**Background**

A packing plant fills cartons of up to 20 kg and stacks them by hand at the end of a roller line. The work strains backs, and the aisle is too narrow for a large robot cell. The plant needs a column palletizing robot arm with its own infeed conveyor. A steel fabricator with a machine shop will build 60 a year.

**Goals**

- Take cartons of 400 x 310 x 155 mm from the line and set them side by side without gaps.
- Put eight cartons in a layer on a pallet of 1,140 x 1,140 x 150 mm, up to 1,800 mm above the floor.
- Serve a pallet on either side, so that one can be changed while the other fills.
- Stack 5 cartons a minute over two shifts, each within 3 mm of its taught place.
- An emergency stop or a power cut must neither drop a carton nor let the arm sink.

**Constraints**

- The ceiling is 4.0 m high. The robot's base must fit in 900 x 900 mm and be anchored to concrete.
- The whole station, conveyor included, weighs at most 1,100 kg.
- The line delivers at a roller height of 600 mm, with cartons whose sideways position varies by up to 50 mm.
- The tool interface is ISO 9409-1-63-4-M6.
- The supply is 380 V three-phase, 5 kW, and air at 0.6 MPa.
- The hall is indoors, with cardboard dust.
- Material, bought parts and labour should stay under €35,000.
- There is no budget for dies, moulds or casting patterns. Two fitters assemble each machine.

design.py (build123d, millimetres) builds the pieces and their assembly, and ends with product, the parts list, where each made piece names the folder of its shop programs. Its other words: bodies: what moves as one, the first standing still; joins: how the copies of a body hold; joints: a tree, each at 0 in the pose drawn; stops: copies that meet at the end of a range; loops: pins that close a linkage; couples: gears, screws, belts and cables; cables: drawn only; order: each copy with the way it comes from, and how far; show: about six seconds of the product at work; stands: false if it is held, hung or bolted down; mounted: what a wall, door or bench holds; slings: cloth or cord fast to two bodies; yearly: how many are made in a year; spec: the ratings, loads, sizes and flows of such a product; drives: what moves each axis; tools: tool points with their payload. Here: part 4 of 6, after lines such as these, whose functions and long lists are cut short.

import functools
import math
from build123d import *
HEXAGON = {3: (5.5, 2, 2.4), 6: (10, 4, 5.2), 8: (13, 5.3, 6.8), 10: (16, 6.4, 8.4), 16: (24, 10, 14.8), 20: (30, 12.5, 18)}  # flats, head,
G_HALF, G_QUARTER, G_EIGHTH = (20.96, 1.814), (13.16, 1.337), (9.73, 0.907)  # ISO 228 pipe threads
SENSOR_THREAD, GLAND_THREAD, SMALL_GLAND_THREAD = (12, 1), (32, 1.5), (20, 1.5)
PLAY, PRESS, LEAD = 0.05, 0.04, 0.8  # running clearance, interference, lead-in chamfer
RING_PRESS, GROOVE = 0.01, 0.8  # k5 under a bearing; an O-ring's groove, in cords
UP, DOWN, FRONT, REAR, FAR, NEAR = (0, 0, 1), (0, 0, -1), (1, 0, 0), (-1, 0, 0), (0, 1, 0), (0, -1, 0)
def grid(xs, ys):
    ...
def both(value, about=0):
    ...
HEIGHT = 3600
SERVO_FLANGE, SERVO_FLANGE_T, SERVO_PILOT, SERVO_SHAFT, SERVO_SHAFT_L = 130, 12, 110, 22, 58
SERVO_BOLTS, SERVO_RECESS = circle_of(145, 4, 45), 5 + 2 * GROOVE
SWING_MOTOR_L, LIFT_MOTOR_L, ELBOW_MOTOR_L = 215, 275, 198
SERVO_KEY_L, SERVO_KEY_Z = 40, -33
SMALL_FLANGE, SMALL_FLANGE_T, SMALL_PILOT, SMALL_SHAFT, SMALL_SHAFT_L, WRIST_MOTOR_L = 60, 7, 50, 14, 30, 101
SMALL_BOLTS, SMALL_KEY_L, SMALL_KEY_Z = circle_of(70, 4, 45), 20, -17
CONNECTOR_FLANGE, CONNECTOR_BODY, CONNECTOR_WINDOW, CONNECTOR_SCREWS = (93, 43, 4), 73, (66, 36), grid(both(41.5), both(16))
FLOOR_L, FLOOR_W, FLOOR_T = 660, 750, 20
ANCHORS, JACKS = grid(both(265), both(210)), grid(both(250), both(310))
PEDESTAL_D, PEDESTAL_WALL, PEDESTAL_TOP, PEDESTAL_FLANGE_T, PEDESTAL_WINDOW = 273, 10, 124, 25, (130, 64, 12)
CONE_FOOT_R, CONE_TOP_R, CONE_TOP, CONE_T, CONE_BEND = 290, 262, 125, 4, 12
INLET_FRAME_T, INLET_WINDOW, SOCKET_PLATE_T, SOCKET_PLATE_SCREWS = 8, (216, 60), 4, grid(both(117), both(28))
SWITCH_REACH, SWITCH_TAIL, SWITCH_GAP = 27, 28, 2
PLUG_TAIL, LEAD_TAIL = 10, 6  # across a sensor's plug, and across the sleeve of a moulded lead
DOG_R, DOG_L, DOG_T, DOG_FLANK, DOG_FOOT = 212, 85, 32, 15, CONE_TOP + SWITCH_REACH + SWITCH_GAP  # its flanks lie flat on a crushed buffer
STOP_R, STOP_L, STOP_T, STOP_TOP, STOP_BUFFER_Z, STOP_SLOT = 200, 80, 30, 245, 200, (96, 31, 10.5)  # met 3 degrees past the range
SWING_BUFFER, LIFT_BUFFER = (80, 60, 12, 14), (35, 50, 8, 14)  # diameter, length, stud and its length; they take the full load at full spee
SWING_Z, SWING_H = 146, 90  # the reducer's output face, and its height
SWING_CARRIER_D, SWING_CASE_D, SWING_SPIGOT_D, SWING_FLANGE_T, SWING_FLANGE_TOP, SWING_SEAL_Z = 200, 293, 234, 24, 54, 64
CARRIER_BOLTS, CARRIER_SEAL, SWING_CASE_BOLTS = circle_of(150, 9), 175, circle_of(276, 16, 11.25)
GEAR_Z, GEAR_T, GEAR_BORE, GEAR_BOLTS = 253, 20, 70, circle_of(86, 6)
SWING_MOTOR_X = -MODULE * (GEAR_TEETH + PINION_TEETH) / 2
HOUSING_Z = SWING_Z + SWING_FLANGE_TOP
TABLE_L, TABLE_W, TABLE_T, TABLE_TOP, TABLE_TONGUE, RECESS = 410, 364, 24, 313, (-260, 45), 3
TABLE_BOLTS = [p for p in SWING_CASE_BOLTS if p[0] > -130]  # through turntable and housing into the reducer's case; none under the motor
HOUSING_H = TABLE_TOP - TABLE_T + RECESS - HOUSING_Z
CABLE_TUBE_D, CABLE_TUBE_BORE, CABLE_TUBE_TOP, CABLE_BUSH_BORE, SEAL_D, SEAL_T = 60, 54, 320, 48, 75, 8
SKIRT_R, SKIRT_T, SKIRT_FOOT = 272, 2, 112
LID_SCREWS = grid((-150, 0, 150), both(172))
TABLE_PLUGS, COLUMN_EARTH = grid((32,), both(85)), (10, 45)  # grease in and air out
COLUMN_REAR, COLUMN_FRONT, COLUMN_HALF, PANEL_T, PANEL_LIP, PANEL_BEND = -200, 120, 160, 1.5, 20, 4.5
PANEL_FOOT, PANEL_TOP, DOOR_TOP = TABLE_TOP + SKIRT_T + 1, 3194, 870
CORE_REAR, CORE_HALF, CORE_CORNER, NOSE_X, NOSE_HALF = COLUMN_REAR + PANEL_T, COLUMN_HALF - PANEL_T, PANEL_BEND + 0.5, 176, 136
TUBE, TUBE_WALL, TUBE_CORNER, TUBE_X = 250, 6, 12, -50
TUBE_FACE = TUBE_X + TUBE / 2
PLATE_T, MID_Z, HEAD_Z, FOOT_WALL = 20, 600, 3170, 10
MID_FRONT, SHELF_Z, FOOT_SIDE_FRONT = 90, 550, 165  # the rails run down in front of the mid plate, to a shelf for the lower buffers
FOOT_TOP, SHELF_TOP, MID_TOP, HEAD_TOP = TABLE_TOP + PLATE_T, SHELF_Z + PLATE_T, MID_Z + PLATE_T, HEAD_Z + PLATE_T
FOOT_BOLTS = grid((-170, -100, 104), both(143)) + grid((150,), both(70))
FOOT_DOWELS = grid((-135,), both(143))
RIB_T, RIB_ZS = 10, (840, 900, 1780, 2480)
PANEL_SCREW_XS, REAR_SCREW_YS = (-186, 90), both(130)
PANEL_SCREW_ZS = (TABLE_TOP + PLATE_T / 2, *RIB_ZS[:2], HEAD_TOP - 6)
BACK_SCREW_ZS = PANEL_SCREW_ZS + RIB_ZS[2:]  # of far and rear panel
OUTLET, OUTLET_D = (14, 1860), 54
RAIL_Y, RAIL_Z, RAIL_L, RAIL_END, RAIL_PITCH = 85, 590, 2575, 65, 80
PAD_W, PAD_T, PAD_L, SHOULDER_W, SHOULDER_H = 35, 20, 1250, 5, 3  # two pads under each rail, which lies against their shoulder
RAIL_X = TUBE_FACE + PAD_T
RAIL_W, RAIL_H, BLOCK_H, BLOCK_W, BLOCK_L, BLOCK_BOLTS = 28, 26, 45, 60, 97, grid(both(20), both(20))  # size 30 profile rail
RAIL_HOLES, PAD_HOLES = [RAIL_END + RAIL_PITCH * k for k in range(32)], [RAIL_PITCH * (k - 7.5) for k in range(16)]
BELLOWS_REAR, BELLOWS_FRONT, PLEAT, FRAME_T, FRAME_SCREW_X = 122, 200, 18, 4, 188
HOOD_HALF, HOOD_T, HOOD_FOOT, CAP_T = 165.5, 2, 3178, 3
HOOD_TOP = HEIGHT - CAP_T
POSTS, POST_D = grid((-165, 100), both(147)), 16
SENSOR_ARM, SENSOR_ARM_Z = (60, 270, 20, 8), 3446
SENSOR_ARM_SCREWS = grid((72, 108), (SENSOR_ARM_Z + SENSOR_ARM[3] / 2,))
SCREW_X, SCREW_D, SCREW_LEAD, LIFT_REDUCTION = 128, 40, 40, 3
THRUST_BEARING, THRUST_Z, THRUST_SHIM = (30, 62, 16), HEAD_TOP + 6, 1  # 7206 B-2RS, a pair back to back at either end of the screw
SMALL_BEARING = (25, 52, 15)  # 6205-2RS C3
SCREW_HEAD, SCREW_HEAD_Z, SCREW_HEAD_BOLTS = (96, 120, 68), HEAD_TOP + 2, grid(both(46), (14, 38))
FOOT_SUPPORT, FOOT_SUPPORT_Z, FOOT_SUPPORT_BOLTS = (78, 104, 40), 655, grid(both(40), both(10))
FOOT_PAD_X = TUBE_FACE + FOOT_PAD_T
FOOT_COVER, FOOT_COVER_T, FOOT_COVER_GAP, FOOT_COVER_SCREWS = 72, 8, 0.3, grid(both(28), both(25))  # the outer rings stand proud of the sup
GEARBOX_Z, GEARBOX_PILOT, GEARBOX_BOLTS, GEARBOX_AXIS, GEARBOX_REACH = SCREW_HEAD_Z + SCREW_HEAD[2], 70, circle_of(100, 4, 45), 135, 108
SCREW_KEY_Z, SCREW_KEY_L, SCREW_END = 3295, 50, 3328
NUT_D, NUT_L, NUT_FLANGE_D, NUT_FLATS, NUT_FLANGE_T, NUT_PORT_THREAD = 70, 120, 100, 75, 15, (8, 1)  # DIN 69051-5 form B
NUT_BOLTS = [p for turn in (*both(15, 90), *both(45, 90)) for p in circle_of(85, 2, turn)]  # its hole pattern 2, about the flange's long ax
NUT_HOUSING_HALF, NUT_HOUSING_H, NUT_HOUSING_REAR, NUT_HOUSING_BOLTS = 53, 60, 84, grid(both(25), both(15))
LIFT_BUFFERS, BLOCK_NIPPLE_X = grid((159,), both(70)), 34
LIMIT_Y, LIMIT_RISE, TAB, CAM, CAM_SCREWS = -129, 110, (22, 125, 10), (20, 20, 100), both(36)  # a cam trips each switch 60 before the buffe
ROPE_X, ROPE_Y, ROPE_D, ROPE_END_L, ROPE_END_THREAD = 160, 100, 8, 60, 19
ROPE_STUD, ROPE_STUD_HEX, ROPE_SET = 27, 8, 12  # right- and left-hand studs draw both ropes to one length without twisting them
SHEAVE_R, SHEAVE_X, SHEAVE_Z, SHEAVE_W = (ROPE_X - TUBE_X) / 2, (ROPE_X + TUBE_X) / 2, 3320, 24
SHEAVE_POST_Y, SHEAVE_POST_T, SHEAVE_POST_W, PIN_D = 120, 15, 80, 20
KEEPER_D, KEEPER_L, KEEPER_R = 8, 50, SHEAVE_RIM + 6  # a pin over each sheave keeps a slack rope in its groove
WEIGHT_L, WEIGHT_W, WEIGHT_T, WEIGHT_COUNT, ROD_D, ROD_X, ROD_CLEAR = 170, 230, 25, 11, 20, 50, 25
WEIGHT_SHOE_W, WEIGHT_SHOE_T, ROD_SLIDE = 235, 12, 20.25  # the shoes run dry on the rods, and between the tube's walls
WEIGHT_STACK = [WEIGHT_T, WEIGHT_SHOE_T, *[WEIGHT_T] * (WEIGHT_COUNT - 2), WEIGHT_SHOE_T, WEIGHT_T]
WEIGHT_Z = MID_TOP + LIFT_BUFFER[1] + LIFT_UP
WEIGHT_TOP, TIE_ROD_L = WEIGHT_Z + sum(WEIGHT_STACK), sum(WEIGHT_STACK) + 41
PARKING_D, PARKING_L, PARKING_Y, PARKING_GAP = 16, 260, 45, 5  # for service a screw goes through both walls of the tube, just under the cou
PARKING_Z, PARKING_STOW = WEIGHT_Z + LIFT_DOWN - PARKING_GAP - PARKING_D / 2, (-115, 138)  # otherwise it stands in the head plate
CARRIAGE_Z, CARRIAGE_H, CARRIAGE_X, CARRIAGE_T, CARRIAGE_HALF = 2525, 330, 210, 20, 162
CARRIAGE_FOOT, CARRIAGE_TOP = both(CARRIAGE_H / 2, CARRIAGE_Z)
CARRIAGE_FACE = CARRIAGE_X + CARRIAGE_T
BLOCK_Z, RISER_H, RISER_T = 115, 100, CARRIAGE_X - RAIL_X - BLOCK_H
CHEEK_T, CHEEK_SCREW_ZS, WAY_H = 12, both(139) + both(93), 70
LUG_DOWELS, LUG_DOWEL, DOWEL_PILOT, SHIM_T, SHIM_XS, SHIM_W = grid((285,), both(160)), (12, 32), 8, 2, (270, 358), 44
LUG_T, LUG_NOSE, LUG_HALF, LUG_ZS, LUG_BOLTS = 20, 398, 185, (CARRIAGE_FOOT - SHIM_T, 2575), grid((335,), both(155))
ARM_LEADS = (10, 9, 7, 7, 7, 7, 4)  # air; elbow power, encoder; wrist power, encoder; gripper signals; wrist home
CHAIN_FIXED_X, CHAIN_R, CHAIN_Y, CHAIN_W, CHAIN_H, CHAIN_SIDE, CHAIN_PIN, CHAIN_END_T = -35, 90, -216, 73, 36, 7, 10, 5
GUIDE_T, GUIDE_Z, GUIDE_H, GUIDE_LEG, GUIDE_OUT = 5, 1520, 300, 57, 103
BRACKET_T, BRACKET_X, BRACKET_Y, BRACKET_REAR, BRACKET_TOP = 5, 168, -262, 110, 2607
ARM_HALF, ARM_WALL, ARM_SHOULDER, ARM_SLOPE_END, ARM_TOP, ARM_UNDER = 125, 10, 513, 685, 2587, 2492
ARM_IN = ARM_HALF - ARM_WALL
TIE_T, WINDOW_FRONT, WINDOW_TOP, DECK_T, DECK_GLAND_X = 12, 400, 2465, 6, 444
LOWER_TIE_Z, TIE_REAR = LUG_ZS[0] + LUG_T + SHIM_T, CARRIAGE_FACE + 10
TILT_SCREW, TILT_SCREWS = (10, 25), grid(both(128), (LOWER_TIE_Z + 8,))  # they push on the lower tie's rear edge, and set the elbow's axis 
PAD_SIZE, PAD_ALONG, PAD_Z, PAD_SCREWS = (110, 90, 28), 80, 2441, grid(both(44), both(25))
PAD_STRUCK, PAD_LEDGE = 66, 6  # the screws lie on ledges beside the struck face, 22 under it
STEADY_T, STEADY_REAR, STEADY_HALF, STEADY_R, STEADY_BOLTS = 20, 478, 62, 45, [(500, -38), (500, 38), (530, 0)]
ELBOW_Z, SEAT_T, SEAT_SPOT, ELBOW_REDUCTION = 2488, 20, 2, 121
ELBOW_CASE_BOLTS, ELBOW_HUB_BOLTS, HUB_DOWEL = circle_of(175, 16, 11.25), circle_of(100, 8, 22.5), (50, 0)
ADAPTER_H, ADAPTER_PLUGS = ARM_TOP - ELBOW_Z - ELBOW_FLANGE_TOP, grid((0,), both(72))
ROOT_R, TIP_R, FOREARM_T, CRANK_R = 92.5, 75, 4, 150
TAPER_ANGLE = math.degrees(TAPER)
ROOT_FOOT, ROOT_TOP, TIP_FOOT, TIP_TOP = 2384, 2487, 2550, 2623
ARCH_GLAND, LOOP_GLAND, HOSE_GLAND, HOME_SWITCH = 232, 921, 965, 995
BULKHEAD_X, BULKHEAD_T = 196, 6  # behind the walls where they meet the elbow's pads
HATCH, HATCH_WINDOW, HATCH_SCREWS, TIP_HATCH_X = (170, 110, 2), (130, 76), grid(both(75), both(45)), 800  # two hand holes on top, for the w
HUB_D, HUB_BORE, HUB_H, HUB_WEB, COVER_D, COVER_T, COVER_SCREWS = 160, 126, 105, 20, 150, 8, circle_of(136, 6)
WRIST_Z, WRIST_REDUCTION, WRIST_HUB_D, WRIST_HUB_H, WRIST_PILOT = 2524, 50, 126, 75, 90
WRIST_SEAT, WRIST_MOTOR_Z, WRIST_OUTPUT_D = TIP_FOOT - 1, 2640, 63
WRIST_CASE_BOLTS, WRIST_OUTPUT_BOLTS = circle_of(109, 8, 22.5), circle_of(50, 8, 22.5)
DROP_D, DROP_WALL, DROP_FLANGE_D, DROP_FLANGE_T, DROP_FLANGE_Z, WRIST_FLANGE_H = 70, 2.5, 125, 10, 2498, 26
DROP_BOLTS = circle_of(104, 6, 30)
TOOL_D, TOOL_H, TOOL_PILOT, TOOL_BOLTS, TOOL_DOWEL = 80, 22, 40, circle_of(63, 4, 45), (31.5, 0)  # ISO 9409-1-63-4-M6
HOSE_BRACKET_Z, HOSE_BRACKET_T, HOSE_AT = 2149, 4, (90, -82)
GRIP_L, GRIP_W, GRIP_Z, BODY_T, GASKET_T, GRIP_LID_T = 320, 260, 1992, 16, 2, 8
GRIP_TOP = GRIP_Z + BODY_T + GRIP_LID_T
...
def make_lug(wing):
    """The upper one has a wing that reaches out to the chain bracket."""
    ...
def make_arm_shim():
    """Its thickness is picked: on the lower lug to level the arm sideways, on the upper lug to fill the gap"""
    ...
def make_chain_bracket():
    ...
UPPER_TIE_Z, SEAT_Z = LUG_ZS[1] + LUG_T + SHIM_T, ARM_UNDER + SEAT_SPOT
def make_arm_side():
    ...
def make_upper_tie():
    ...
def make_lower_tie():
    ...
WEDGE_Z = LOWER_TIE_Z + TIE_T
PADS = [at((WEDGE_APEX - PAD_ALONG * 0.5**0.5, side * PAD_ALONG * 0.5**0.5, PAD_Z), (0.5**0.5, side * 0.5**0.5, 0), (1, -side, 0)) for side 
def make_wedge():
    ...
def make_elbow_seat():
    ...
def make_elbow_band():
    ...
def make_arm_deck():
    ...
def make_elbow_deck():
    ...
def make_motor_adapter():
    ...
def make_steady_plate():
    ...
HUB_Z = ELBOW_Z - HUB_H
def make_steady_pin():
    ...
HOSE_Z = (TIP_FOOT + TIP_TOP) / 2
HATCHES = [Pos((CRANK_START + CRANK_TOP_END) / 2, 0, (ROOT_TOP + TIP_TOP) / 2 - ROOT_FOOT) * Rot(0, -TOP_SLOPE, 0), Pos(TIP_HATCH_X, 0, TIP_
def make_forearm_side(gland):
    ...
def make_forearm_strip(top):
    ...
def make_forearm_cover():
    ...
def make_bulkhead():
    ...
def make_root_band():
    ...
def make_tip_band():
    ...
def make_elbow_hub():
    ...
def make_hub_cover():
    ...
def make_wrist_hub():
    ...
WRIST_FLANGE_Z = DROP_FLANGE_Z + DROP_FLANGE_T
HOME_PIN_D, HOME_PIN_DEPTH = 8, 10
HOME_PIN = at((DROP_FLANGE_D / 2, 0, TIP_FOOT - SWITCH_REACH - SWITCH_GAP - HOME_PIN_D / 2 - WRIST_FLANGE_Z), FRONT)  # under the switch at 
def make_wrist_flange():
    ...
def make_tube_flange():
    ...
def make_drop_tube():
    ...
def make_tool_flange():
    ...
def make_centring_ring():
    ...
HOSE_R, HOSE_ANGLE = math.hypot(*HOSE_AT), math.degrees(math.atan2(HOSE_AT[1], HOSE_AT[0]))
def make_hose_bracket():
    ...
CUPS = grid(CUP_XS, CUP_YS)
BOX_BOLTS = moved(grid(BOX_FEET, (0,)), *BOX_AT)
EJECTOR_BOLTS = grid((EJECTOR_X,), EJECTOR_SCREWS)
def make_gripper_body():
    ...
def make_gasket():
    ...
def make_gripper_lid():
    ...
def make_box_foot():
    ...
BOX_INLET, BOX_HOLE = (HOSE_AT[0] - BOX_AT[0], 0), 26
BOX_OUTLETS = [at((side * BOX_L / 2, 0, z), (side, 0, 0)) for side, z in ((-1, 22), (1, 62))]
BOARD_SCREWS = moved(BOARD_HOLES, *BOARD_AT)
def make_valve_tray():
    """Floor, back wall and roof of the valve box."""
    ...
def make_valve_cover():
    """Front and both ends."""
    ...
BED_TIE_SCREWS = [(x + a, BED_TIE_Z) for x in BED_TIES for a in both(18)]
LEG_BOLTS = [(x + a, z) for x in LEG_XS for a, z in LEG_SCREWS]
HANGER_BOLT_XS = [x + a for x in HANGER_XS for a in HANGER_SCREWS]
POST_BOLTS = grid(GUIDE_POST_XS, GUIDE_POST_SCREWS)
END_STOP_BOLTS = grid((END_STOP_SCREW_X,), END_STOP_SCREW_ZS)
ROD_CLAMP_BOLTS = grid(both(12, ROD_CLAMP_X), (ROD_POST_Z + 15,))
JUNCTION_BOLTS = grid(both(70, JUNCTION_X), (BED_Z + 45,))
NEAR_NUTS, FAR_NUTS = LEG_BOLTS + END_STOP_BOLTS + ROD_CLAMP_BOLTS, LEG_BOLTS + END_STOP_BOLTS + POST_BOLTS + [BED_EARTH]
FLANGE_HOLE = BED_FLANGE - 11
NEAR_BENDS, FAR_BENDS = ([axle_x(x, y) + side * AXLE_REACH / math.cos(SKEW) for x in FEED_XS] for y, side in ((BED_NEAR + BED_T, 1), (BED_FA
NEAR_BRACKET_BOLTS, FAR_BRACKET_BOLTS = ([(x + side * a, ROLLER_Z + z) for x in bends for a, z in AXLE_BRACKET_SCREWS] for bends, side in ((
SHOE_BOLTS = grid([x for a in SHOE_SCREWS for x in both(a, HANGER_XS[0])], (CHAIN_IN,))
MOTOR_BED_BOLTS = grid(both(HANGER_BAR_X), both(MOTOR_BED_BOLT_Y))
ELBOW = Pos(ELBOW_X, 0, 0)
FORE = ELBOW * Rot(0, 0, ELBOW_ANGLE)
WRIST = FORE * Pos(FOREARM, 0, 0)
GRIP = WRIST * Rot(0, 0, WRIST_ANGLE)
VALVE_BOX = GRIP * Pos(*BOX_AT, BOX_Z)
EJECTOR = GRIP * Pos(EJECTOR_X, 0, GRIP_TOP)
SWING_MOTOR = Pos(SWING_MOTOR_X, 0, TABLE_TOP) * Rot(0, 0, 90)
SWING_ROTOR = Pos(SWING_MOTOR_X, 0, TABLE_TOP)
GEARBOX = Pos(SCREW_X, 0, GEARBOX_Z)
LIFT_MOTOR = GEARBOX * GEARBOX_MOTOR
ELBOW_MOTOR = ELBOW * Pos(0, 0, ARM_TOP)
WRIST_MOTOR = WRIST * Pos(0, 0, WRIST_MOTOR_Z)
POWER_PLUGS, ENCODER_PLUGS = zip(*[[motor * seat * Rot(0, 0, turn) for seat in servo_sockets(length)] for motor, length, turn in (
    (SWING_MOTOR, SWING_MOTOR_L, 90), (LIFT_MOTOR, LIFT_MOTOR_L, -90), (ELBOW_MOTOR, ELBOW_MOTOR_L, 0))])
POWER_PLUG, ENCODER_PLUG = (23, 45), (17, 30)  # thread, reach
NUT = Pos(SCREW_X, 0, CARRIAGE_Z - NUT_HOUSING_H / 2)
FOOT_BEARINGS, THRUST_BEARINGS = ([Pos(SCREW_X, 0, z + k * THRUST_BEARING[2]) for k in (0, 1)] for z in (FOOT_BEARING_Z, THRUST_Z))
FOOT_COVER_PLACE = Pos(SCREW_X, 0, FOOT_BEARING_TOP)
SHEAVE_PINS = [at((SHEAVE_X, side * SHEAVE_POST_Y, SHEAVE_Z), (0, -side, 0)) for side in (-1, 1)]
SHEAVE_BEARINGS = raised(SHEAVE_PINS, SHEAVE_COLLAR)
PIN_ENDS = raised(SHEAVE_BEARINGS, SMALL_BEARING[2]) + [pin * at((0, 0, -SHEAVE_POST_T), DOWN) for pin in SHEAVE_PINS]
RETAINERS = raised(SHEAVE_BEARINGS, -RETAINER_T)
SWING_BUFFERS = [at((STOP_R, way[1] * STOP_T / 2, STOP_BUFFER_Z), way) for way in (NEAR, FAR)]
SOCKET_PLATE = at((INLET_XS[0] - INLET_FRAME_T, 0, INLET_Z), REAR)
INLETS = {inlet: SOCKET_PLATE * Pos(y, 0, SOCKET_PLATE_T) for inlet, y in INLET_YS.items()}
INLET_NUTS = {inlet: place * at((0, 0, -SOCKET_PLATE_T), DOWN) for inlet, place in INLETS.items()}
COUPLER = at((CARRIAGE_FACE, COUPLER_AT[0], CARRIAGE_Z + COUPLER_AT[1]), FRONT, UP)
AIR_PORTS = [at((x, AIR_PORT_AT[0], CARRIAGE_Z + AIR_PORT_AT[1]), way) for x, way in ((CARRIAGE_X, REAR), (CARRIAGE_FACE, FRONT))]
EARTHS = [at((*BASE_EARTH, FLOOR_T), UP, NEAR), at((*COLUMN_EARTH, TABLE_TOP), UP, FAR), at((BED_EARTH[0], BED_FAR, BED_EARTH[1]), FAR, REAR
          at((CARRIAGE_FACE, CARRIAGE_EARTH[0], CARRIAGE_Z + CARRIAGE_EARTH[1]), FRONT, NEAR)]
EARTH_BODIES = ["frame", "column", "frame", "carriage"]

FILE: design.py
RAIL_PADS = [Pos(TUBE_FACE, y, RAIL_Z + z - PAD_HOLES[0]) * Rot(180 * (y < 0), 0, 0) for y, z in grid(both(RAIL_Y), RAIL_HOLES[:: len(PAD_HOLES)])]
RAIL_BLOCKS = [Pos(RAIL_X, y, CARRIAGE_Z + z) for y, z in BLOCKS]
NIPPLES = [block * BLOCK_PORTS[z > 0] for block, (_, z) in zip(RAIL_BLOCKS, BLOCKS)]
KEEPERS = [at((SHEAVE_X, way[1] * -(SHEAVE_POST_Y + SHEAVE_POST_T), SHEAVE_Z + KEEPER_R), way) for way in (FAR, NEAR)]
WEIGHT_PLACES = [Pos(TUBE_X, 0, WEIGHT_Z + sum(WEIGHT_STACK[:k])) for k in range(len(WEIGHT_STACK))]
CHAIN_PLACES = [at((a[0], CHAIN_Y, a[1]), NEAR, (b[0] - a[0], 0, b[1] - a[1])) for a, b in zip(CHAIN_PINS, CHAIN_PINS[1:])]
TAB_X = RAIL_X + BLOCK_H - SWITCH_GAP - SWITCH_REACH
TABS = [at((TAB_X - TAB[2], LIMIT_Y, z), FRONT, way) for z, way in ((SHELF_TOP, FAR), (HEAD_Z, NEAR))]
LIMIT_SWITCHES = [tab * Pos(0, LIMIT_RISE, TAB[2]) for tab in TABS]
CAMS = [Pos(RAIL_X + BLOCK_H + CAM[0] / 2, -RAIL_Y - (BLOCK_W + CAM[1]) / 2, z) for z in both(BLOCK_Z, CARRIAGE_Z)]
WRIST_SWITCH = FORE * at((HOME_SWITCH, 0, TIP_FOOT), DOWN)
ROPES = grid((ROPE_X,), both(ROPE_Y))
TIE_RODS = grid((TUBE_X,), both(ROPE_Y))
ROPE_SOCKET_Z, ROPE_TERMINAL_Z = WEIGHT_TOP + HEXAGON[10][2], CARRIAGE_TOP + 2 * ROPE_SET + ROPE_STUD_HEX
LID_TOP, DECK_TOP = TABLE_TOP + SKIRT_T, CARRIAGE_TOP - 4
FRAMES = [at((0, 0, LID_TOP)), at((0, 0, CARRIAGE_FOOT), DOWN), at((0, 0, CARRIAGE_TOP)), at((0, 0, HOOD_TOP), DOWN)]
LOWER_PLEATS = (36, 310), (92, CARRIAGE_FOOT - LID_TOP - 2 * FRAME_T - 310)
UPPER_PLEATS = (66, 450), (30, HOOD_TOP - CARRIAGE_TOP - 2 * FRAME_T - 450)
ARM_BOLTS, LOWER_ARM_BOLTS, WASHER_T = on_top(LUG_BOLTS, UPPER_TIE_Z + TIE_T), on_top(LUG_BOLTS, WEDGE_Z), 3
ARM_DOWELS = on_top(LUG_DOWELS, LUG_ZS[0]) + below(LUG_DOWELS, UPPER_TIE_Z + TIE_T)
FOREARM_COVERS = within(FORE * Pos(0, 0, ROOT_FOOT), HATCHES)
SIDE_PLATES = [FORE * Rot(0, 0, TAPER_ANGLE) * at((0, FOREARM_T - ROOT_R, ROOT_FOOT), NEAR), FORE * Rot(0, 0, -TAPER_ANGLE) * at((0, ROOT_R, ROOT_FOOT), NEAR)]
HOSE_OUTLET = FORE * Rot(0, 0, -TAPER_ANGLE) * at((HOSE_GLAND, ROOT_R, HOSE_Z), FAR)
FOREARM_GLANDS = [FORE * Pos(ARCH_GLAND, 0, ROOT_TOP), FORE * Pos(LOOP_GLAND, 0, TIP_TOP), HOSE_OUTLET]
HOSE_INLET = GRIP * Pos(*HOSE_AT, HOSE_BRACKET_Z + HOSE_BRACKET_T)
AXLES = [Pos(x, BED_NEAR + CHAIN_IN, ROLLER_Z) * Rot(0, 0, -math.degrees(SKEW) * (x in FEED_XS)) * at((0, -SPROCKET_Z, 0), FAR) for x in ROLLER_XS]
PICK_AXLES, SKEWED_AXLES, ENTRY_AXLE = AXLES[: len(PICK_XS)], AXLES[len(PICK_XS) : -1], AXLES[-1]
AXLE_BRACKETS = [Pos(x, BED_NEAR + BED_T, ROLLER_Z) for x in NEAR_BENDS] + [Pos(x, BED_FAR - BED_T, ROLLER_Z) * Rot(0, 0, 180) for x in FAR_BENDS]
ROLLER_BELTS = raised(SKEWED_AXLES[:-1], BELT_HEAD_Z + ROLLER_LANE * VEE_PITCH)
TO_PULLEY = Vector(HANGER_XS[1] - FEED_XS[DRIVEN_ROLLER], ROLLER_Z - GEARMOTOR_Z)  # along the bed and down, from the driven roller
MOTOR_BELT = SKEWED_AXLES[DRIVEN_ROLLER] * at((0, 0, BELT_HEAD_Z + MOTOR_LANE * VEE_PITCH), UP, TO_PULLEY)
PULLEY = SKEWED_AXLES[DRIVEN_ROLLER] * Pos(TO_PULLEY.X, TO_PULLEY.Y, BELT_HEAD_Z + (MOTOR_LANE - PULLEY_LANE) * VEE_PITCH)
SPROCKET = at((HANGER_XS[0], BED_NEAR + CHAIN_IN, GEARMOTOR_Z), FAR)
GEARMOTORS = raised([SPROCKET, PULLEY], GEARMOTOR_SETBACK)
GEARMOTOR_BOLTS = [[tuple((motor * Pos(x, 0, z)).position)[:2] for x, z in GEARMOTOR_FEET] for motor in GEARMOTORS]
HANGERS = [Pos(x, y, BED_Z) * Rot(0, 0, 180 * (y > BED_MID)) for x, y in grid(HANGER_XS, (BED_NEAR, BED_FAR))]
LEGS = grid(LEG_XS, (BED_NEAR + LEG / 2, BED_FAR - LEG / 2))
HANGER_BAR_XS = [x + a for x in HANGER_XS for a in both(HANGER_BAR_X)]
TENSIONERS = grid(HANGER_BAR_XS, both(BED_W / 2 - FLANGE_HOLE, BED_MID))
SPROCKET_GUARD_BOLTS = [p for x in HANGER_XS for p in moved(SPROCKET_GUARD_SCREWS, x, BED_NEAR)]
PHOTOCELL = Pos(PHOTOCELL_X, BED_NEAR + BED_FLANGE + 8, BED_TOP + BED_T)
CARTONS = [Pos(x, y, PALLET_H + k * CARTON[2]) * Rot(0, 0, turn) for k, layer in enumerate(LAYERS) for x, y, turn in layer]
PALLET_STOPS = [Pos(PALLET_AT[0], side * PALLET_AT[1], 0) * Rot(0, 0, half_turn) * Pos(x, y, 0) * Rot(0, 0, turn) for side, half_turn in ((1, 0), (-1, 180)) for x, y, turn in (
    (-PALLET_STOP_AT, PALLET / 2, 0), (PALLET_STOP_AT, PALLET / 2, 0), (-PALLET / 2 - PALLET_STOP_PLAY, PALLET_STOP_AT, 90), (PALLET / 2 + PALLET_STOP_PLAY, PALLET_STOP_AT, -90))]  # for the pallets on both sides


def facing(way, points, level):
    """Places on a wall: x and z of each for a wall at that y, y and z for one at that x."""
    return [at((a, level, z) if way[1] else (level, a, z), way) for a, z in points]


def on_bed(points, out=0):
    """On both sides of the conveyor."""
    return facing(NEAR, points, BED_NEAR - out) + facing(FAR, points, BED_FAR + out)


HANGER_BOLTS, GUARD_BOLTS = grid(HANGER_BOLT_XS, both(BED_W / 2 - FLANGE_HOLE, BED_MID)), grid(GUARD_SCREW_XS, (BED_NEAR + FLANGE_HOLE,))
BED_NUTS = facing(FAR, NEAR_NUTS, BED_NEAR + BED_T) + facing(NEAR, FAR_NUTS, BED_FAR - BED_T) + on_top(HANGER_BOLTS, BED_Z + BED_T)
COVER_NUTS = below(GUARD_BOLTS, BED_TOP - BED_T) + facing(NEAR, JUNCTION_BOLTS, BED_FAR - BED_T)


def motor_bolts(motor):
    return within(motor, on_top(SERVO_BOLTS, SERVO_FLANGE_T))


CAP, BUTTON, SUNK, HEX = "ISO4762", "ISO7380", "ISO10642", "ISO4017"
RAIL_SCREWS = grid(both(RAIL_Y), [RAIL_Z + z for z in RAIL_HOLES])
SCREWS = {  # body, standard, thread, length, places; screws, studs and buffers in metal have medium thread locker, but for jack, parking and earth screws; on the carrier screws it also keeps the grease in
    "Jack screw": ("frame", HEX, 16, 40, on_top(JACKS, 40)),
    "Socket plate screw": ("frame", BUTTON, 5, 12, within(SOCKET_PLATE, on_top(SOCKET_PLATE_SCREWS, SOCKET_PLATE_T))),
    "Power socket screw": ("frame", CAP, 4, 10, within(INLETS["power"], on_top(CONNECTOR_SCREWS, CONNECTOR_FLANGE[2]))),
    "Carrier screw": ("frame", CAP, 12, 100, on_top(CARRIER_BOLTS, SWING_Z + SWING_H - 13)),
    "Centre gear screw": ("swing gear", CAP, 6, 30, on_top(GEAR_BOLTS, GEAR_Z + GEAR_T)),
    "Turntable screw": ("column", CAP, 10, 120, on_top(TABLE_BOLTS, TABLE_TOP - 11)),
    "Earth screw": (EARTH_BODIES, CAP, 6, 10, raised(EARTHS, 1)),
    "Pinion screw": ("swing rotor", CAP, 6, 20, below([(SWING_MOTOR_X, 0)], GEAR_Z - END_WASHER[1])),
    "Swing motor screw": ("column", CAP, 8, 25, motor_bolts(SWING_MOTOR)),
    "Lid screw": ("column", BUTTON, 5, 12, on_top(LID_SCREWS, LID_TOP)),
    "Foot bolt": ("column", CAP, 12, 40, on_top(FOOT_BOLTS, FOOT_TOP)),
    "Rail screw": ("column", CAP, 8, 30, facing(FRONT, RAIL_SCREWS, RAIL_X + RAIL_H - 12)),
    "Rod foot screw": ("column", CAP, 8, 35, below(RODS, MID_Z)),
    "Bridge screw": ("column", CAP, 8, 35, on_top(BRIDGE_HOLES, HEAD_TOP + PLATE_T)),
    "Parking screw": ("column", HEX, PARKING_D, PARKING_L, on_top([PARKING_STOW], HEAD_Z + PARKING_L)),
    "Screw head screw": ("column", CAP, 10, 100, facing(FRONT, moved(SCREW_HEAD_BOLTS, 0, SCREW_HEAD_Z), SCREW_X + SCREW_HEAD[0] / 2 - 11)),
    "Foot support screw": ("column", CAP, 10, 80, facing(FRONT, moved(FOOT_SUPPORT_BOLTS, 0, FOOT_SUPPORT_Z), FOOT_PAD_X + FOOT_SUPPORT[0] - 11)),
    "Gearbox screw": ("column", CAP, 6, 25, within(GEARBOX, on_top(GEARBOX_BOLTS, 12))),
    "Lift motor screw": ("column", CAP, 8, 25, motor_bolts(LIFT_MOTOR)),
    "Sheave screw": ("column", CAP, 6, 16, raised(PIN_ENDS, END_WASHER[1])),
    "Foot bearing screw": ("column", CAP, 6, 20, within(FOOT_COVER_PLACE, on_top(FOOT_COVER_SCREWS, FOOT_COVER_T))),
    "Retainer screw": (["near sheave"] * 3 + ["far sheave"] * 3, BUTTON, 4, 14, [place for ring in RETAINERS for place in within(ring, below(RETAINER_SCREWS, 0))]),
    "Side panel screw": ("column", BUTTON, 5, 10, facing(NEAR, grid(PANEL_SCREW_XS, PANEL_SCREW_ZS), -COLUMN_HALF) + facing(FAR, grid(PANEL_SCREW_XS, BACK_SCREW_ZS), COLUMN_HALF)),
    "Rear panel screw": ("column", BUTTON, 5, 10, facing(REAR, grid(REAR_SCREW_YS, BACK_SCREW_ZS), COLUMN_REAR)),
    "Chain guide screw": ("column", BUTTON, 5, 16, facing(NEAR, grid(GUIDE_SCREW_XS, (RIB_ZS[2],)), -COLUMN_HALF - GUIDE_T)),
    "Fixed end screw": ("column", BUTTON, 5, 12, facing(REAR, FIXED_END_SCREWS, GUIDE_BACK)),
    "Hood screw": ("column", BUTTON, 6, 16, on_top(POSTS[:2], HOOD_TOP) + on_top(POSTS[2:], HEIGHT)),
    "Sensor arm screw": ("column", BUTTON, 4, 8, facing(NEAR, SENSOR_ARM_SCREWS, HOOD_HALF - HOOD_T)),
    "Foot frame screw": ("column", SUNK, 4, 16, on_top(FRAME_SCREWS, LID_TOP + FRAME_T)),
    "Carriage frame screw": ("carriage", SUNK, 4, 16, below(FRAME_SCREWS, CARRIAGE_FOOT - FRAME_T) + on_top(FRAME_SCREWS, CARRIAGE_TOP + FRAME_T)),
    "Cam screw": ("carriage", SUNK, 5, 30, [cam * at((0, -CAM[1] / 2, z), NEAR) for cam in CAMS for z in CAM_SCREWS]),
    "Ball nut screw": ("carriage", CAP, 8, 30, within(NUT, below(NUT_BOLTS, -NUT_FLANGE_T))),
    "Nut housing screw": ("carriage", CAP, 10, 40, facing(FRONT, moved(NUT_HOUSING_BOLTS, 0, CARRIAGE_Z), CARRIAGE_FACE)),
    "Carriage screw": ("carriage", CAP, 8, 90, facing(FRONT, moved(CARRIAGE_BOLTS, 0, CARRIAGE_Z), CARRIAGE_FACE - 9)),
    "Cheek screw": ("carriage", SUNK, 8, 25, [p for way in (NEAR, FAR) for p in facing(way, moved(grid((CARRIAGE_T / 2,), CHEEK_SCREW_ZS), CARRIAGE_X, CARRIAGE_Z), way[1] * (CARRIAGE_HALF + CHEEK_T))]),
    "Moving end screw": ("carriage", BUTTON, 5, 12, facing(FRONT, MOVING_END_SCREWS, BRACKET_X + BRACKET_T)),
    "Coupler screw": ("carriage", CAP, 4, 12, within(COUPLER, on_top(CONNECTOR_SCREWS, CONNECTOR_FLANGE[2]))),
    "Arm bolt": ("carriage", HEX, 20, 35, raised(ARM_BOLTS, WASHER_T)),
    "Lower arm bolt": ("carriage", CAP, 16, 35, raised(LOWER_ARM_BOLTS, WASHER_T)),
    "Pad screw": ("carriage", BUTTON, 6, 14, [pad * Pos(*p, PAD_LEDGE) for pad in PADS for p in PAD_SCREWS]),
    "Elbow case screw": ("carriage", CAP, 8, 90, within(ELBOW, on_top(ELBOW_CASE_BOLTS, ARM_TOP))),
    "Elbow motor screw": ("carriage", CAP, 8, 25, motor_bolts(ELBOW_MOTOR)),
    "Steady plate bolt": ("carriage", HEX, 10, 30, below(STEADY_BOLTS, LOWER_TIE_Z - STEADY_T)),

    "Hub screw": ("forearm", CAP, 10, 35, within(FORE, below(ELBOW_HUB_BOLTS, ELBOW_Z - HUB_WEB))),
    "Hub cover screw": ("forearm", SUNK, 5, 16, within(FORE, below(COVER_SCREWS, HUB_Z))),
    "Forearm cover screw": ("forearm", BUTTON, 4, 8, [cover * Pos(*p, HATCH[2]) for cover in FOREARM_COVERS for p in HATCH_SCREWS]),
    "Wrist case screw": ("forearm", CAP, 5, 16, within(WRIST, below(WRIST_CASE_BOLTS, WRIST_SEAT - 7))),
    "Wrist motor screw": ("forearm", CAP, 5, 16, within(WRIST_MOTOR, on_top(SMALL_BOLTS, SMALL_FLANGE_T))),
    "Wrist flange screw": ("gripper", CAP, 6, 20, within(GRIP, below(WRIST_OUTPUT_BOLTS, WRIST_FLANGE_Z + RECESS + 5))),
    "Tube flange screw": ("gripper", CAP, 6, 20, within(GRIP, below(DROP_BOLTS, DROP_FLANGE_Z))),
    "Tool screw": ("gripper", CAP, 6, 35, within(GRIP, below(TOOL_BOLTS, GRIP_Z))),
    "Gripper lid screw": ("gripper", SUNK, 5, 20, within(GRIP, on_top(GRIP_SCREWS, GRIP_TOP))),
    "Ejector screw": ("gripper", CAP, 4, 20, within(GRIP, on_top(EJECTOR_BOLTS, GRIP_TOP + EJECTOR_FOOT))),
    "Valve box screw": ("gripper", CAP, 5, 50, within(GRIP, below(BOX_BOLTS, GRIP_Z))),
    "Valve screw": ("gripper", BUTTON, 4, 12, within(VALVE_BOX, below(moved(VALVE_SCREWS, VALVE_X), 0))),
    "Spacer screw": ("gripper", BUTTON, 4, 10, within(VALVE_BOX, facing(FAR, BOX_SPACERS, BOX_W / 2))),
    "Valve cover screw": ("gripper", BUTTON, 4, 10, within(VALVE_BOX, facing(NEAR, BOX_SPACERS, -BOX_W / 2))),
    "Board screw": ("gripper", BUTTON, 3, 12, within(VALVE_BOX, facing(FAR, BOARD_SCREWS, BOX_W / 2))),
    "Bed tie screw": ("frame", BUTTON, 8, 16, on_bed(BED_TIE_SCREWS)),
    "Axle screw": ("frame", BUTTON, 8, 16, [axle * end * Pos(0, 0, BED_T) for axle in (*PICK_AXLES, ENTRY_AXLE) for end in axle_ends(SQUARE_ENDS)]),
    "Skewed axle screw": ("frame", BUTTON, 8, 16, [axle * end * Pos(0, 0, AXLE_BRACKET_T) for axle in SKEWED_AXLES for end in axle_ends(SKEWED_ENDS)]),
    "Axle bracket screw": ("frame", BUTTON, 5, 8, facing(NEAR, NEAR_BRACKET_BOLTS, BED_NEAR) + facing(FAR, FAR_BRACKET_BOLTS, BED_FAR)),
    "Leg screw": ("frame", BUTTON, 6, 12, on_bed(LEG_BOLTS, LEG_PLATE[2])),
    "Hanger screw": ("frame", BUTTON, 6, 10, below(HANGER_BOLTS, BED_Z - BED_T)),
    "Hanger bar screw": ("frame", BUTTON, 8, 16, on_bed(grid(HANGER_BAR_XS, (HANGER_BAR_Z,)))),
    "Motor bed screw": ("frame", CAP, 8, 25, [p for x in HANGER_XS for p in on_top(moved(MOTOR_BED_BOLTS, x, BED_MID), MOTOR_BED_Z + MOTOR_BED_T)]),
    "Gearmotor screw": ("frame", HEX, 8, 20, [p for bolts in GEARMOTOR_BOLTS for p in on_top(bolts, MOTOR_BED_Z + MOTOR_BED_T + 12)]),
    "Guard screw": ("frame", BUTTON, 5, 8, on_top(GUARD_BOLTS, BED_TOP + BED_T)),
    "Shoe screw": ("frame", BUTTON, 5, 16, below(moved(SHOE_BOLTS, 0, BED_NEAR), BED_Z)),
    "Sprocket guard screw": ("frame", BUTTON, 5, 12, below(SPROCKET_GUARD_BOLTS, MOTOR_BED_Z)),
    "Guide post screw": ("frame", BUTTON, 6, 12, facing(FAR, POST_BOLTS, BED_FAR + GUIDE_POST[2])),
    "Side guide screw": ("frame", BUTTON, 5, 12, facing(FAR, moved(grid(GUIDE_POST_XS, GUIDE_SCREW_ZS), 0, SIDE_GUIDE_Z), BED_FAR + GUIDE_POST[2])),
    "End stop screw": ("frame", BUTTON, 6, 12, on_bed(END_STOP_BOLTS, END_STOP_T)),
    "Photocell screw": ("frame", CAP, 3, 20, within(PHOTOCELL, on_top(grid(both(12), (0,)), 16))),
    "Rod clamp screw": ("frame", CAP, 6, 35, facing(NEAR, ROD_CLAMP_BOLTS, BED_NEAR - 24)),
    "Junction box screw": ("frame", BUTTON, 5, 8, facing(FAR, JUNCTION_BOLTS, BED_FAR + 3)),
}
PLATED_SCREWS = ["Pad screw", "Elbow case screw", "Elbow motor screw", "Bed tie screw", "Axle screw", "Skewed axle screw", "Axle bracket screw", "Leg screw", "End stop screw", "Hanger bar screw", "Rod clamp screw"]
BLACK_SCREWS = ["Arm bolt", "Steady plate bolt"]


def copies(piece, places):
    return [place * piece for place in places]


def screws(name):
    _, standard, d, length, places = SCREWS[name]
    return copies(make_screw(standard, d, length), places)


if __name__ == "__main__":
    assembly = Compound(children=[
        Pos(0, 0, 0) * make_floor_plate(),  # Floor plate-1
        Pos(0, 0, FLOOR_T) * make_pedestal_tube(),  # Pedestal tube-1
        Pos(0, 0, PEDESTAL_TOP) * make_pedestal_flange(),  # Pedestal flange-1
        CONE_PLACE * make_pedestal_cone(),  # Pedestal cone-1
        Pos(STOP_R, 0, FLOOR_T) * make_stop_block(),  # Stop block-1
        Pos(0, 0, FLOOR_T) * make_inlet_box(),  # Inlet box-1
        SOCKET_PLATE * Pos(0, 0, -INLET_FRAME_T) * make_inlet_frame(),  # Inlet frame-1
        SOCKET_PLATE * make_socket_plate(),  # Socket plate-1
        *copies(make_buffer(*SWING_BUFFER), SWING_BUFFERS),  # Swing buffer
        *copies(make_earth_lug(), EARTHS),  # Earth lug
        Pos(0, 0, SWING_Z + 1.5 * GROOVE) * make_o_ring(CARRIER_SEAL, 3),  # Carrier seal-1
        *copies(make_o_ring(106, 2), raised([SWING_MOTOR, ELBOW_MOTOR], GROOVE - SERVO_RECESS)),  # Motor seal
        *copies(make_grease_plug(), on_top(TABLE_PLUGS, TABLE_TOP) + within(ELBOW, on_top(ADAPTER_PLUGS, ARM_TOP))),  # Grease plug
        Pos(0, 0, PEDESTAL_TOP) * make_cable_tube(),  # Cable tube-1
        *copies(make_cable_bush(), [at((0, 0, PEDESTAL_TOP), DOWN), at((0, 0, CABLE_TUBE_TOP))]),  # Cable bush
        Pos(-DOG_R, 0, CONE_TOP) * make_barrel_sensor(PLUG_TAIL),  # Swing home switch-1
        INLETS["power"] * make_connector(False),  # Power socket-1
        INLETS["encoders"] * make_round_socket(GLAND_THREAD),  # Encoder socket-1
        INLETS["signals"] * make_round_socket(SMALL_GLAND_THREAD),  # Signal socket-1
        INLETS["air"] * make_air_inlet(),  # Air inlet-1
        INLET_NUTS["encoders"] * make_thin_nut(GLAND_THREAD, 36),  # Socket nut-1
        *copies(make_thin_nut(SMALL_GLAND_THREAD, 24), [INLET_NUTS["signals"], INLET_NUTS["air"]]),  # Small socket nut
        *copies(make_nut(16), on_top(JACKS, FLOOR_T)),  # Jack nut
        Pos(0, 0, SWING_Z) * make_swing_reducer_carrier(),  # Swing reducer carrier-1
        Pos(0, 0, SWING_Z) * make_swing_reducer_case(),  # Swing reducer case-1
        Pos(0, 0, SWING_Z) * make_swing_reducer_input(),  # Swing reducer input-1
        Pos(0, 0, SWING_Z + SWING_SEAL_Z) * make_o_ring(229, 3),  # Swing case seal-1
        Pos(0, 0, HOUSING_Z) * make_gear_housing(),  # Gear housing-1
        Pos(0, 0, GEAR_Z) * make_centre_gear(),  # Centre gear-1
        Pos(0, 0, HOUSING_Z + HOUSING_H - 1.2) * make_o_ring(253, 3),  # Turntable seal-1
        Pos(0, 0, TABLE_TOP - TABLE_T) * make_turntable(),  # Turntable-1
        Pos(0, 0, TABLE_TOP - SEAL_T) * make_shaft_seal(),  # Cable tube seal-1
        Pos(-DOG_R, 0, DOG_FOOT) * make_swing_dog(),  # Swing dog-1
        SWING_MOTOR * make_servo(SWING_MOTOR_L),  # Swing motor-1
        SWING_ROTOR * make_servo_rotor(SWING_MOTOR_L),  # Swing rotor-1
        SWING_ROTOR * key_place(SERVO_SHAFT, SERVO_KEY_Z) * make_key(SERVO_SHAFT, SERVO_KEY_L),  # Swing key-1
        SWING_ROTOR * Pos(0, 0, GEAR_Z - TABLE_TOP) * make_pinion(),  # Pinion-1
        *copies(make_end_washer(), below([(SWING_MOTOR_X, 0)], GEAR_Z) + PIN_ENDS),  # End washer
        *copies(make_plug(*POWER_PLUG), POWER_PLUGS),  # Power plug
        *copies(make_plug(*ENCODER_PLUG), ENCODER_PLUGS),  # Encoder plug
        *copies(make_skirt_lid(), [at((0, 0, LID_TOP), DOWN), at((0, 0, TABLE_TOP))]),  # Skirt lid
        *copies(make_skirt_half(), [Pos(0, 0, SKIRT_FOOT) * Rot(0, 0, a) for a in both(90)]),  # Skirt half
        *copies(make_dowel(10, 40), on_top(FOOT_DOWELS, FOOT_TOP - 40)),  # Foot dowel

        Pos(0, 0, TABLE_TOP) * make_foot_plate(),  # Foot plate-1
        *copies(make_foot_side(), [at((0, y, FOOT_TOP), NEAR) for y in (FOOT_WALL - TUBE / 2, TUBE / 2)]),  # Foot side
        at((TUBE_FACE - FOOT_WALL, 0, FOOT_TOP + FOOT_H / 2), FRONT) * make_foot_front(),  # Foot front-1
        Pos(0, 0, MID_Z) * make_mid_plate(),  # Mid plate-1
        Pos(0, 0, SHELF_Z) * make_buffer_shelf(),  # Buffer shelf-1
        Pos(TUBE_X, 0, MID_TOP) * make_column_tube(),  # Column tube-1
        *copies(make_rail_pad(), RAIL_PADS),  # Rail pad
        Pos(TUBE_FACE, 0, FOOT_SUPPORT_Z) * make_foot_pad(),  # Foot pad-1
        Pos(SCREW_X - SCREW_HEAD[0] / 2 - PAD_T, 0, HEAD_TOP) * make_head_pad(),  # Head pad-1
        *copies(make_column_rib(), [Pos(0, 0, z - RIB_T / 2) for z in RIB_ZS]),  # Column rib
        Pos(0, 0, HEAD_Z) * make_head_plate(),  # Head plate-1
        *copies(make_sheave_post(), [at((SHEAVE_X, y, HEAD_TOP), NEAR) for y in (-SHEAVE_POST_Y, SHEAVE_POST_Y + SHEAVE_POST_T)]),  # Sheave post
        *copies(make_hood_post(), on_top(POSTS, HEAD_TOP)),  # Hood post
        *copies(make_rail(), [Pos(RAIL_X, y, RAIL_Z) for y in both(RAIL_Y)]),  # Rail
        *copies(make_rail_block(), RAIL_BLOCKS),  # Rail block
        *copies(make_grease_nipple(), NIPPLES),  # Grease nipple
        *copies(make_buffer(*LIFT_BUFFER), on_top(LIFT_BUFFERS, SHELF_TOP) + below(LIFT_BUFFERS, HEAD_Z) + on_top([(TUBE_X, 0)], MID_TOP) + below([(TUBE_X, 0)], HEAD_TOP)),  # Lift buffer
        *copies(make_switch_tab(), TABS),  # Switch tab
        *copies(make_switch_cam(), CAMS),  # Switch cam
        *copies(make_barrel_sensor(LEAD_TAIL), LIMIT_SWITCHES),  # Limit switch
        Pos(SCREW_X, 0, SCREW_FOOT) * make_ball_screw(),  # Ball screw-1
        NUT * make_ball_nut(),  # Ball nut-1
        NUT * NUT_PORT * make_nut_nipple(),  # Ball nut nipple-1
        NUT * make_nut_housing(),  # Nut housing-1
        *copies(make_inner_ring(*THRUST_BEARING), FOOT_BEARINGS),  # Foot bearing inner ring
        *copies(make_outer_ring(*THRUST_BEARING), FOOT_BEARINGS),  # Foot bearing outer ring
        *copies(make_inner_ring(*THRUST_BEARING), THRUST_BEARINGS),  # Thrust bearing inner ring
        *copies(make_outer_ring(*THRUST_BEARING), THRUST_BEARINGS),  # Thrust bearing outer ring
        *copies(make_lock_nut(), [at((SCREW_X, 0, THRUST_TOP)), at((SCREW_X, 0, FOOT_BEARING_Z), DOWN)]),  # Lock nut
        Pos(SCREW_X, 0, 0) * key_place(25, SCREW_KEY_Z) * make_key(25, SCREW_KEY_L),  # Ball screw key-1
        Pos(SCREW_X, 0, THRUST_TOP + THRUST_SHIM) * make_thrust_spacer(),  # Thrust spacer-1
        Pos(SCREW_X, 0, THRUST_TOP) * make_ring(50, THRUST_BEARING[1] - 2 * PLAY, THRUST_SHIM),  # Thrust shim-1
        Pos(SCREW_X, 0, SCREW_HEAD_Z) * make_screw_head(),  # Screw head-1
        Pos(SCREW_X, 0, FOOT_SUPPORT_Z) * make_foot_support(),  # Foot support-1
        FOOT_COVER_PLACE * at((0, 0, FOOT_COVER_T), DOWN) * make_foot_bearing_cover(),  # Foot bearing cover-1
        GEARBOX * make_lift_gearbox_case(),  # Lift gearbox case-1
        GEARBOX * make_lift_gearbox_output(),  # Lift gearbox output-1
        LIFT_MOTOR * make_lift_gearbox_input(),  # Lift gearbox input-1
        LIFT_MOTOR * make_servo(LIFT_MOTOR_L),  # Lift motor-1
        LIFT_MOTOR * make_servo_rotor(LIFT_MOTOR_L),  # Lift rotor-1
        LIFT_MOTOR * key_place(SERVO_SHAFT, SERVO_KEY_Z) * make_key(SERVO_SHAFT, SERVO_KEY_L),  # Lift key-1
        *copies(make_sheave_pin(), SHEAVE_PINS),  # Sheave pin
        *copies(make_inner_ring(*SMALL_BEARING), SHEAVE_BEARINGS),  # Sheave bearing inner ring
        *copies(make_outer_ring(*SMALL_BEARING), SHEAVE_BEARINGS),  # Sheave bearing outer ring
        *copies(make_sheave(), raised(SHEAVE_BEARINGS, -SHEAVE_GAP)),  # Sheave
        *copies(make_sheave_retainer(), RETAINERS),  # Sheave retainer
        *copies(make_dowel(KEEPER_D, KEEPER_L), KEEPERS),  # Rope keeper
        *copies(make_weight_plate(), [place for place, t in zip(WEIGHT_PLACES, WEIGHT_STACK) if t == WEIGHT_T]),  # Weight plate
        *copies(make_weight_shoe(), [place for place, t in zip(WEIGHT_PLACES, WEIGHT_STACK) if t == WEIGHT_SHOE_T]),  # Weight shoe
        *copies(make_stud(10, TIE_ROD_L), on_top(TIE_RODS, WEIGHT_TOP + 26)),  # Tie rod
        *copies(make_stop_nut(10, 11.4), below(TIE_RODS, WEIGHT_Z)),  # Tie rod nut
        *copies(make_nut(10), on_top(TIE_RODS, WEIGHT_TOP)),  # Weight nut
        *copies(make_rope_end(), on_top(TIE_RODS, ROPE_SOCKET_Z)),  # Rope socket
        *copies(make_rope_stud(), on_top(ROPES, CARRIAGE_TOP + ROPE_SET)),  # Rope stud
        *copies(make_nut(10), on_top(ROPES, CARRIAGE_TOP)),  # Rope nut
        *copies(make_nut(10), below(ROPES, ROPE_TERMINAL_Z)),  # Left-hand nut
        *copies(make_rope_end(), on_top(ROPES, ROPE_TERMINAL_Z)),  # Left-hand rope end
        *copies(make_guide_rod(), on_top(RODS, MID_TOP)),  # Guide rod
        at((TUBE_X, 0, HEAD_TOP)) * make_rod_bridge(),  # Rod bridge-1
        Pos(*PARKING_STOW, HEAD_TOP) * make_nut(PARKING_D),  # Parking nut-1

        Pos(0, -COLUMN_HALF, PANEL_FOOT) * make_side_panel(NEAR),  # Near panel-1
        Pos(0, COLUMN_HALF, PANEL_FOOT) * make_side_panel(FAR),  # Far panel-1
        at((CORE_REAR, 0, 0), REAR, NEAR) * make_rear_panel(DOOR_TOP + 1, PANEL_TOP),  # Rear panel-1
        at((CORE_REAR, 0, 0), REAR, NEAR) * make_rear_panel(PANEL_FOOT, DOOR_TOP),  # Service door-1
        at((OUTLET[0], -CORE_HALF, OUTLET[1]), NEAR) * make_grommet(OUTLET_D, PANEL_T),  # Grommet-1
        at((0, HOOD_T - HOOD_HALF, 0), NEAR) * make_hood_side(False),  # Near hood side-1
        at((0, HOOD_HALF, 0), NEAR) * make_hood_side(True),  # Far hood side-1
        Pos(0, 0, 0) * make_hood_roof(),  # Hood roof-1
        Pos(0, 0, HOOD_TOP) * make_head_cap(),  # Head cap-1
        Pos(0, HOOD_HALF + SENSOR_ARM[2] / 2, SENSOR_ARM_Z) * make_sensor_arm(),  # Sensor arm-1
        *copies(make_bellows_frame(), FRAMES),  # Bellows frame

        Pos(0, 0, LID_TOP + FRAME_T) * make_bellows(*LOWER_PLEATS),  # Lower bellows-1
        Pos(0, 0, CARRIAGE_TOP + FRAME_T) * make_bellows(*UPPER_PLEATS),  # Upper bellows-1
        Pos(0, 0, GUIDE_Z) * make_chain_guide(),  # Chain guide-1
        CHAIN_PLACES[0] * make_chain_link(eyes=False),  # Chain anchor-1
        *copies(make_chain_link(), CHAIN_PLACES[1:-1]),  # Chain link
        CHAIN_PLACES[-1] * make_chain_link(pins=False),  # Chain end-1

        *copies(make_riser(), [Pos(RAIL_X + BLOCK_H, y, CARRIAGE_Z + z) * Rot(180 * (y < 0), 0, 0) for y, z in BLOCKS]),  # Riser
        at((CARRIAGE_X, 0, CARRIAGE_Z), FRONT) * make_carriage_plate(),  # Carriage plate-1
        Pos(0, 0, LUG_ZS[0]) * make_lug(False),  # Lower lug-1
        Pos(0, 0, LUG_ZS[1]) * make_lug(True),  # Upper lug-1
        COUPLER * make_connector(True),  # Arm connector-1
        *copies(make_push_fitting(G_QUARTER, ARM_LEADS[0], 17), AIR_PORTS),  # Arm air fitting
        *copies(make_cheek(), [at((0, way[1] * CARRIAGE_HALF, CARRIAGE_Z), way) for way in (NEAR, FAR)]),  # Cheek
        Pos(0, 0, CARRIAGE_FOOT) * make_chain_bracket(),  # Chain bracket-1
        *copies(make_arm_side(), [at((0, y, 0), NEAR) for y in (-ARM_IN, ARM_HALF)]),  # Arm side
        Pos(0, 0, LOWER_TIE_Z) * make_lower_tie(),  # Lower tie-1
        Pos(0, 0, UPPER_TIE_Z) * make_upper_tie(),  # Upper tie-1
        Pos(0, 0, WEDGE_Z) * make_wedge(),  # Wedge-1
        ELBOW * Pos(0, 0, SEAT_Z) * make_elbow_seat(),  # Elbow seat-1
        ELBOW * Pos(0, 0, ARM_UNDER) * make_elbow_band(),  # Elbow band-1
        Pos(0, 0, DECK_TOP - DECK_T) * make_arm_deck(),  # Arm deck-1
        ELBOW * Pos(0, 0, ARM_TOP - DECK_T) * make_elbow_deck(),  # Elbow deck-1
        *copies(make_arm_shim(), [Pos(0, y, z + LUG_T) for z in LUG_ZS for _, y in LUG_BOLTS]),  # Arm shim
        *copies(make_set_screw(*TILT_SCREW), facing(REAR, TILT_SCREWS, TIE_REAR - TILT_SCREW[1])),  # Tilt screw
        *copies(make_dowel(*LUG_DOWEL), ARM_DOWELS),  # Arm dowel
        *copies(make_ring(21, 37, WASHER_T), ARM_BOLTS),  # Arm washer
        *copies(make_ring(17, 30, WASHER_T), LOWER_ARM_BOLTS),  # Lower arm washer
        *copies(make_bolt_cap(), raised(LOWER_ARM_BOLTS, WASHER_T)),  # Bolt cap
        *copies(make_elbow_pad(), PADS),  # Elbow pad
        *copies(make_gland(), [Pos(DECK_GLAND_X, 0, DECK_TOP), *FOREARM_GLANDS, HOSE_INLET]),  # Conduit gland
        ELBOW * Pos(0, 0, ELBOW_Z) * make_elbow_reducer_case(),  # Elbow reducer case-1
        FORE * Pos(0, 0, ELBOW_Z) * make_elbow_reducer_output(),  # Elbow reducer output-1
        ELBOW * Pos(0, 0, ELBOW_Z) * make_elbow_reducer_input(),  # Elbow reducer input-1
        ELBOW * Pos(0, 0, ELBOW_Z + 58) * make_o_ring(155, 3),  # Elbow seal-1
        ELBOW * Pos(0, 0, ARM_TOP - ADAPTER_H) * make_motor_adapter(),  # Motor adapter-1
        ELBOW_MOTOR * make_servo(ELBOW_MOTOR_L),  # Elbow motor-1
        ELBOW_MOTOR * make_servo_rotor(ELBOW_MOTOR_L),  # Elbow rotor-1
        ELBOW_MOTOR * key_place(SERVO_SHAFT, SERVO_KEY_Z) * make_key(SERVO_SHAFT, SERVO_KEY_L),  # Elbow key-1
        Pos(0, 0, LOWER_TIE_Z - STEADY_T) * make_steady_plate(),  # Steady plate-1
        ELBOW * Pos(0, 0, LOWER_TIE_Z) * make_steady_pin(),  # Steady pin-1
        ELBOW * Pos(0, 0, HUB_Z) * make_inner_ring(*SMALL_BEARING),  # Steady bearing inner ring-1
        ELBOW * Pos(0, 0, HUB_Z) * make_outer_ring(*SMALL_BEARING),  # Steady bearing outer ring-1

        FORE * Pos(0, 0, HUB_Z) * make_elbow_hub(),  # Elbow hub-1
        FORE * Pos(0, 0, HUB_Z) * make_hub_cover(),  # Hub cover-1
        FORE * Pos(*HUB_DOWEL, ELBOW_Z - 14) * make_dowel(8, 24),  # Hub dowel-1
        FORE * Pos(0, 0, ROOT_FOOT) * make_forearm_strip(False),  # Bottom strip-1
        FORE * Pos(0, 0, ROOT_FOOT) * make_forearm_strip(True),  # Top strip-1
        FORE * at((BULKHEAD_X, 0, ROOT_FOOT), FRONT) * make_bulkhead(),  # Bulkhead-1
        *copies(make_forearm_cover(), FOREARM_COVERS),  # Forearm cover
        SIDE_PLATES[0] * make_forearm_side(False),  # Near forearm side-1
        SIDE_PLATES[1] * make_forearm_side(True),  # Far forearm side-1
        FORE * Pos(0, 0, ROOT_FOOT) * Rot(0, 0, 180) * make_root_band(),  # Root band-1
        WRIST * Pos(0, 0, TIP_FOOT) * make_tip_band(),  # Tip band-1
        WRIST * Pos(0, 0, WRIST_SEAT) * make_wrist_hub(),  # Wrist hub-1
        WRIST_SWITCH * make_barrel_sensor(PLUG_TAIL),  # Wrist home switch-1
        WRIST * Pos(0, 0, WRIST_Z) * make_wrist_reducer_case(),  # Wrist reducer case-1
        GRIP * Pos(0, 0, WRIST_Z) * make_wrist_reducer_output(),  # Wrist reducer output-1
        WRIST * Pos(0, 0, WRIST_Z) * make_wrist_reducer_input(),  # Wrist reducer input-1
        WRIST_MOTOR * make_wrist_motor(),  # Wrist motor-1
        WRIST_MOTOR * make_wrist_plug(),  # Wrist plug-1
        WRIST_MOTOR * make_wrist_rotor(),  # Wrist rotor-1
        WRIST_MOTOR * key_place(SMALL_SHAFT, SMALL_KEY_Z) * make_key(SMALL_SHAFT, SMALL_KEY_L),  # Wrist key-1

        GRIP * Pos(0, 0, WRIST_FLANGE_Z) * make_wrist_flange(),  # Wrist flange-1
        GRIP * Pos(0, 0, WRIST_FLANGE_Z) * HOME_PIN * Pos(0, 0, -HOME_PIN_DEPTH) * make_dowel(HOME_PIN_D, 30),  # Home pin-1
        GRIP * Pos(0, 0, DROP_FLANGE_Z) * make_tube_flange(),  # Tube flange-1
        GRIP * Pos(0, 0, GRIP_TOP + TOOL_H) * make_drop_tube(),  # Drop tube-1
        GRIP * Pos(0, 0, GRIP_TOP) * make_tool_flange(),  # Tool flange-1
        GRIP * Pos(0, 0, HOSE_BRACKET_Z) * Rot(0, 0, HOSE_ANGLE) * make_hose_bracket(),  # Hose bracket-1
        GRIP * Pos(0, 0, GRIP_TOP - 4) * make_centring_ring(),  # Centring ring-1
        GRIP * Pos(*TOOL_DOWEL, GRIP_TOP - 5) * make_dowel(6, 12),  # Tool dowel-1
        GRIP * Pos(0, 0, GRIP_Z) * make_gripper_body(),  # Gripper body-1
        GRIP * Pos(0, 0, GRIP_Z + BODY_T - REBATE_DEPTH) * make_gasket(),  # Gasket-1
        GRIP * Pos(0, 0, GRIP_TOP - GRIP_LID_T) * make_gripper_lid(),  # Gripper lid-1
        *copies(make_cup_stem(), within(GRIP, on_top(CUPS, GRIP_Z))),  # Cup stem
        *copies(make_suction_cup(), within(GRIP, on_top(CUPS, GRIP_Z))),  # Suction cup
        EJECTOR * Pos(0, 0, GROOVE) * make_o_ring(EJECTOR_SEAL, 2),  # Ejector seal-1
        *copies(make_grommet(BOX_HOLE, BOX_T), within(VALVE_BOX, raised(BOX_OUTLETS + on_top([BOX_INLET], BOX_H), -BOX_T))),  # Box grommet
        EJECTOR * make_ejector(),  # Ejector-1
        EJECTOR * EJECTOR_EXHAUST * make_silencer(),  # Silencer-1
        GRIP * Pos(*SWITCH_PORT, GRIP_TOP) * make_vacuum_switch(),  # Vacuum switch-1
        GRIP * at((*CARTON_SENSOR, GRIP_Z), DOWN) * make_barrel_sensor(LEAD_TAIL),  # Carton sensor-1
        GRIP * Pos(*BLOW_PORT, GRIP_TOP) * make_push_fitting(G_EIGHTH, 6, 14),  # Blow-off fitting-1
        *copies(make_box_foot(), within(GRIP, on_top(BOX_BOLTS, GRIP_TOP))),  # Box foot
        VALVE_BOX * make_valve_tray(),  # Valve tray-1
        VALVE_BOX * make_valve_cover(),  # Valve cover-1
        *copies(make_clinch_nut(5), within(VALVE_BOX, on_top(grid(BOX_FEET, (0,)), BOX_T))),  # Clinch nut
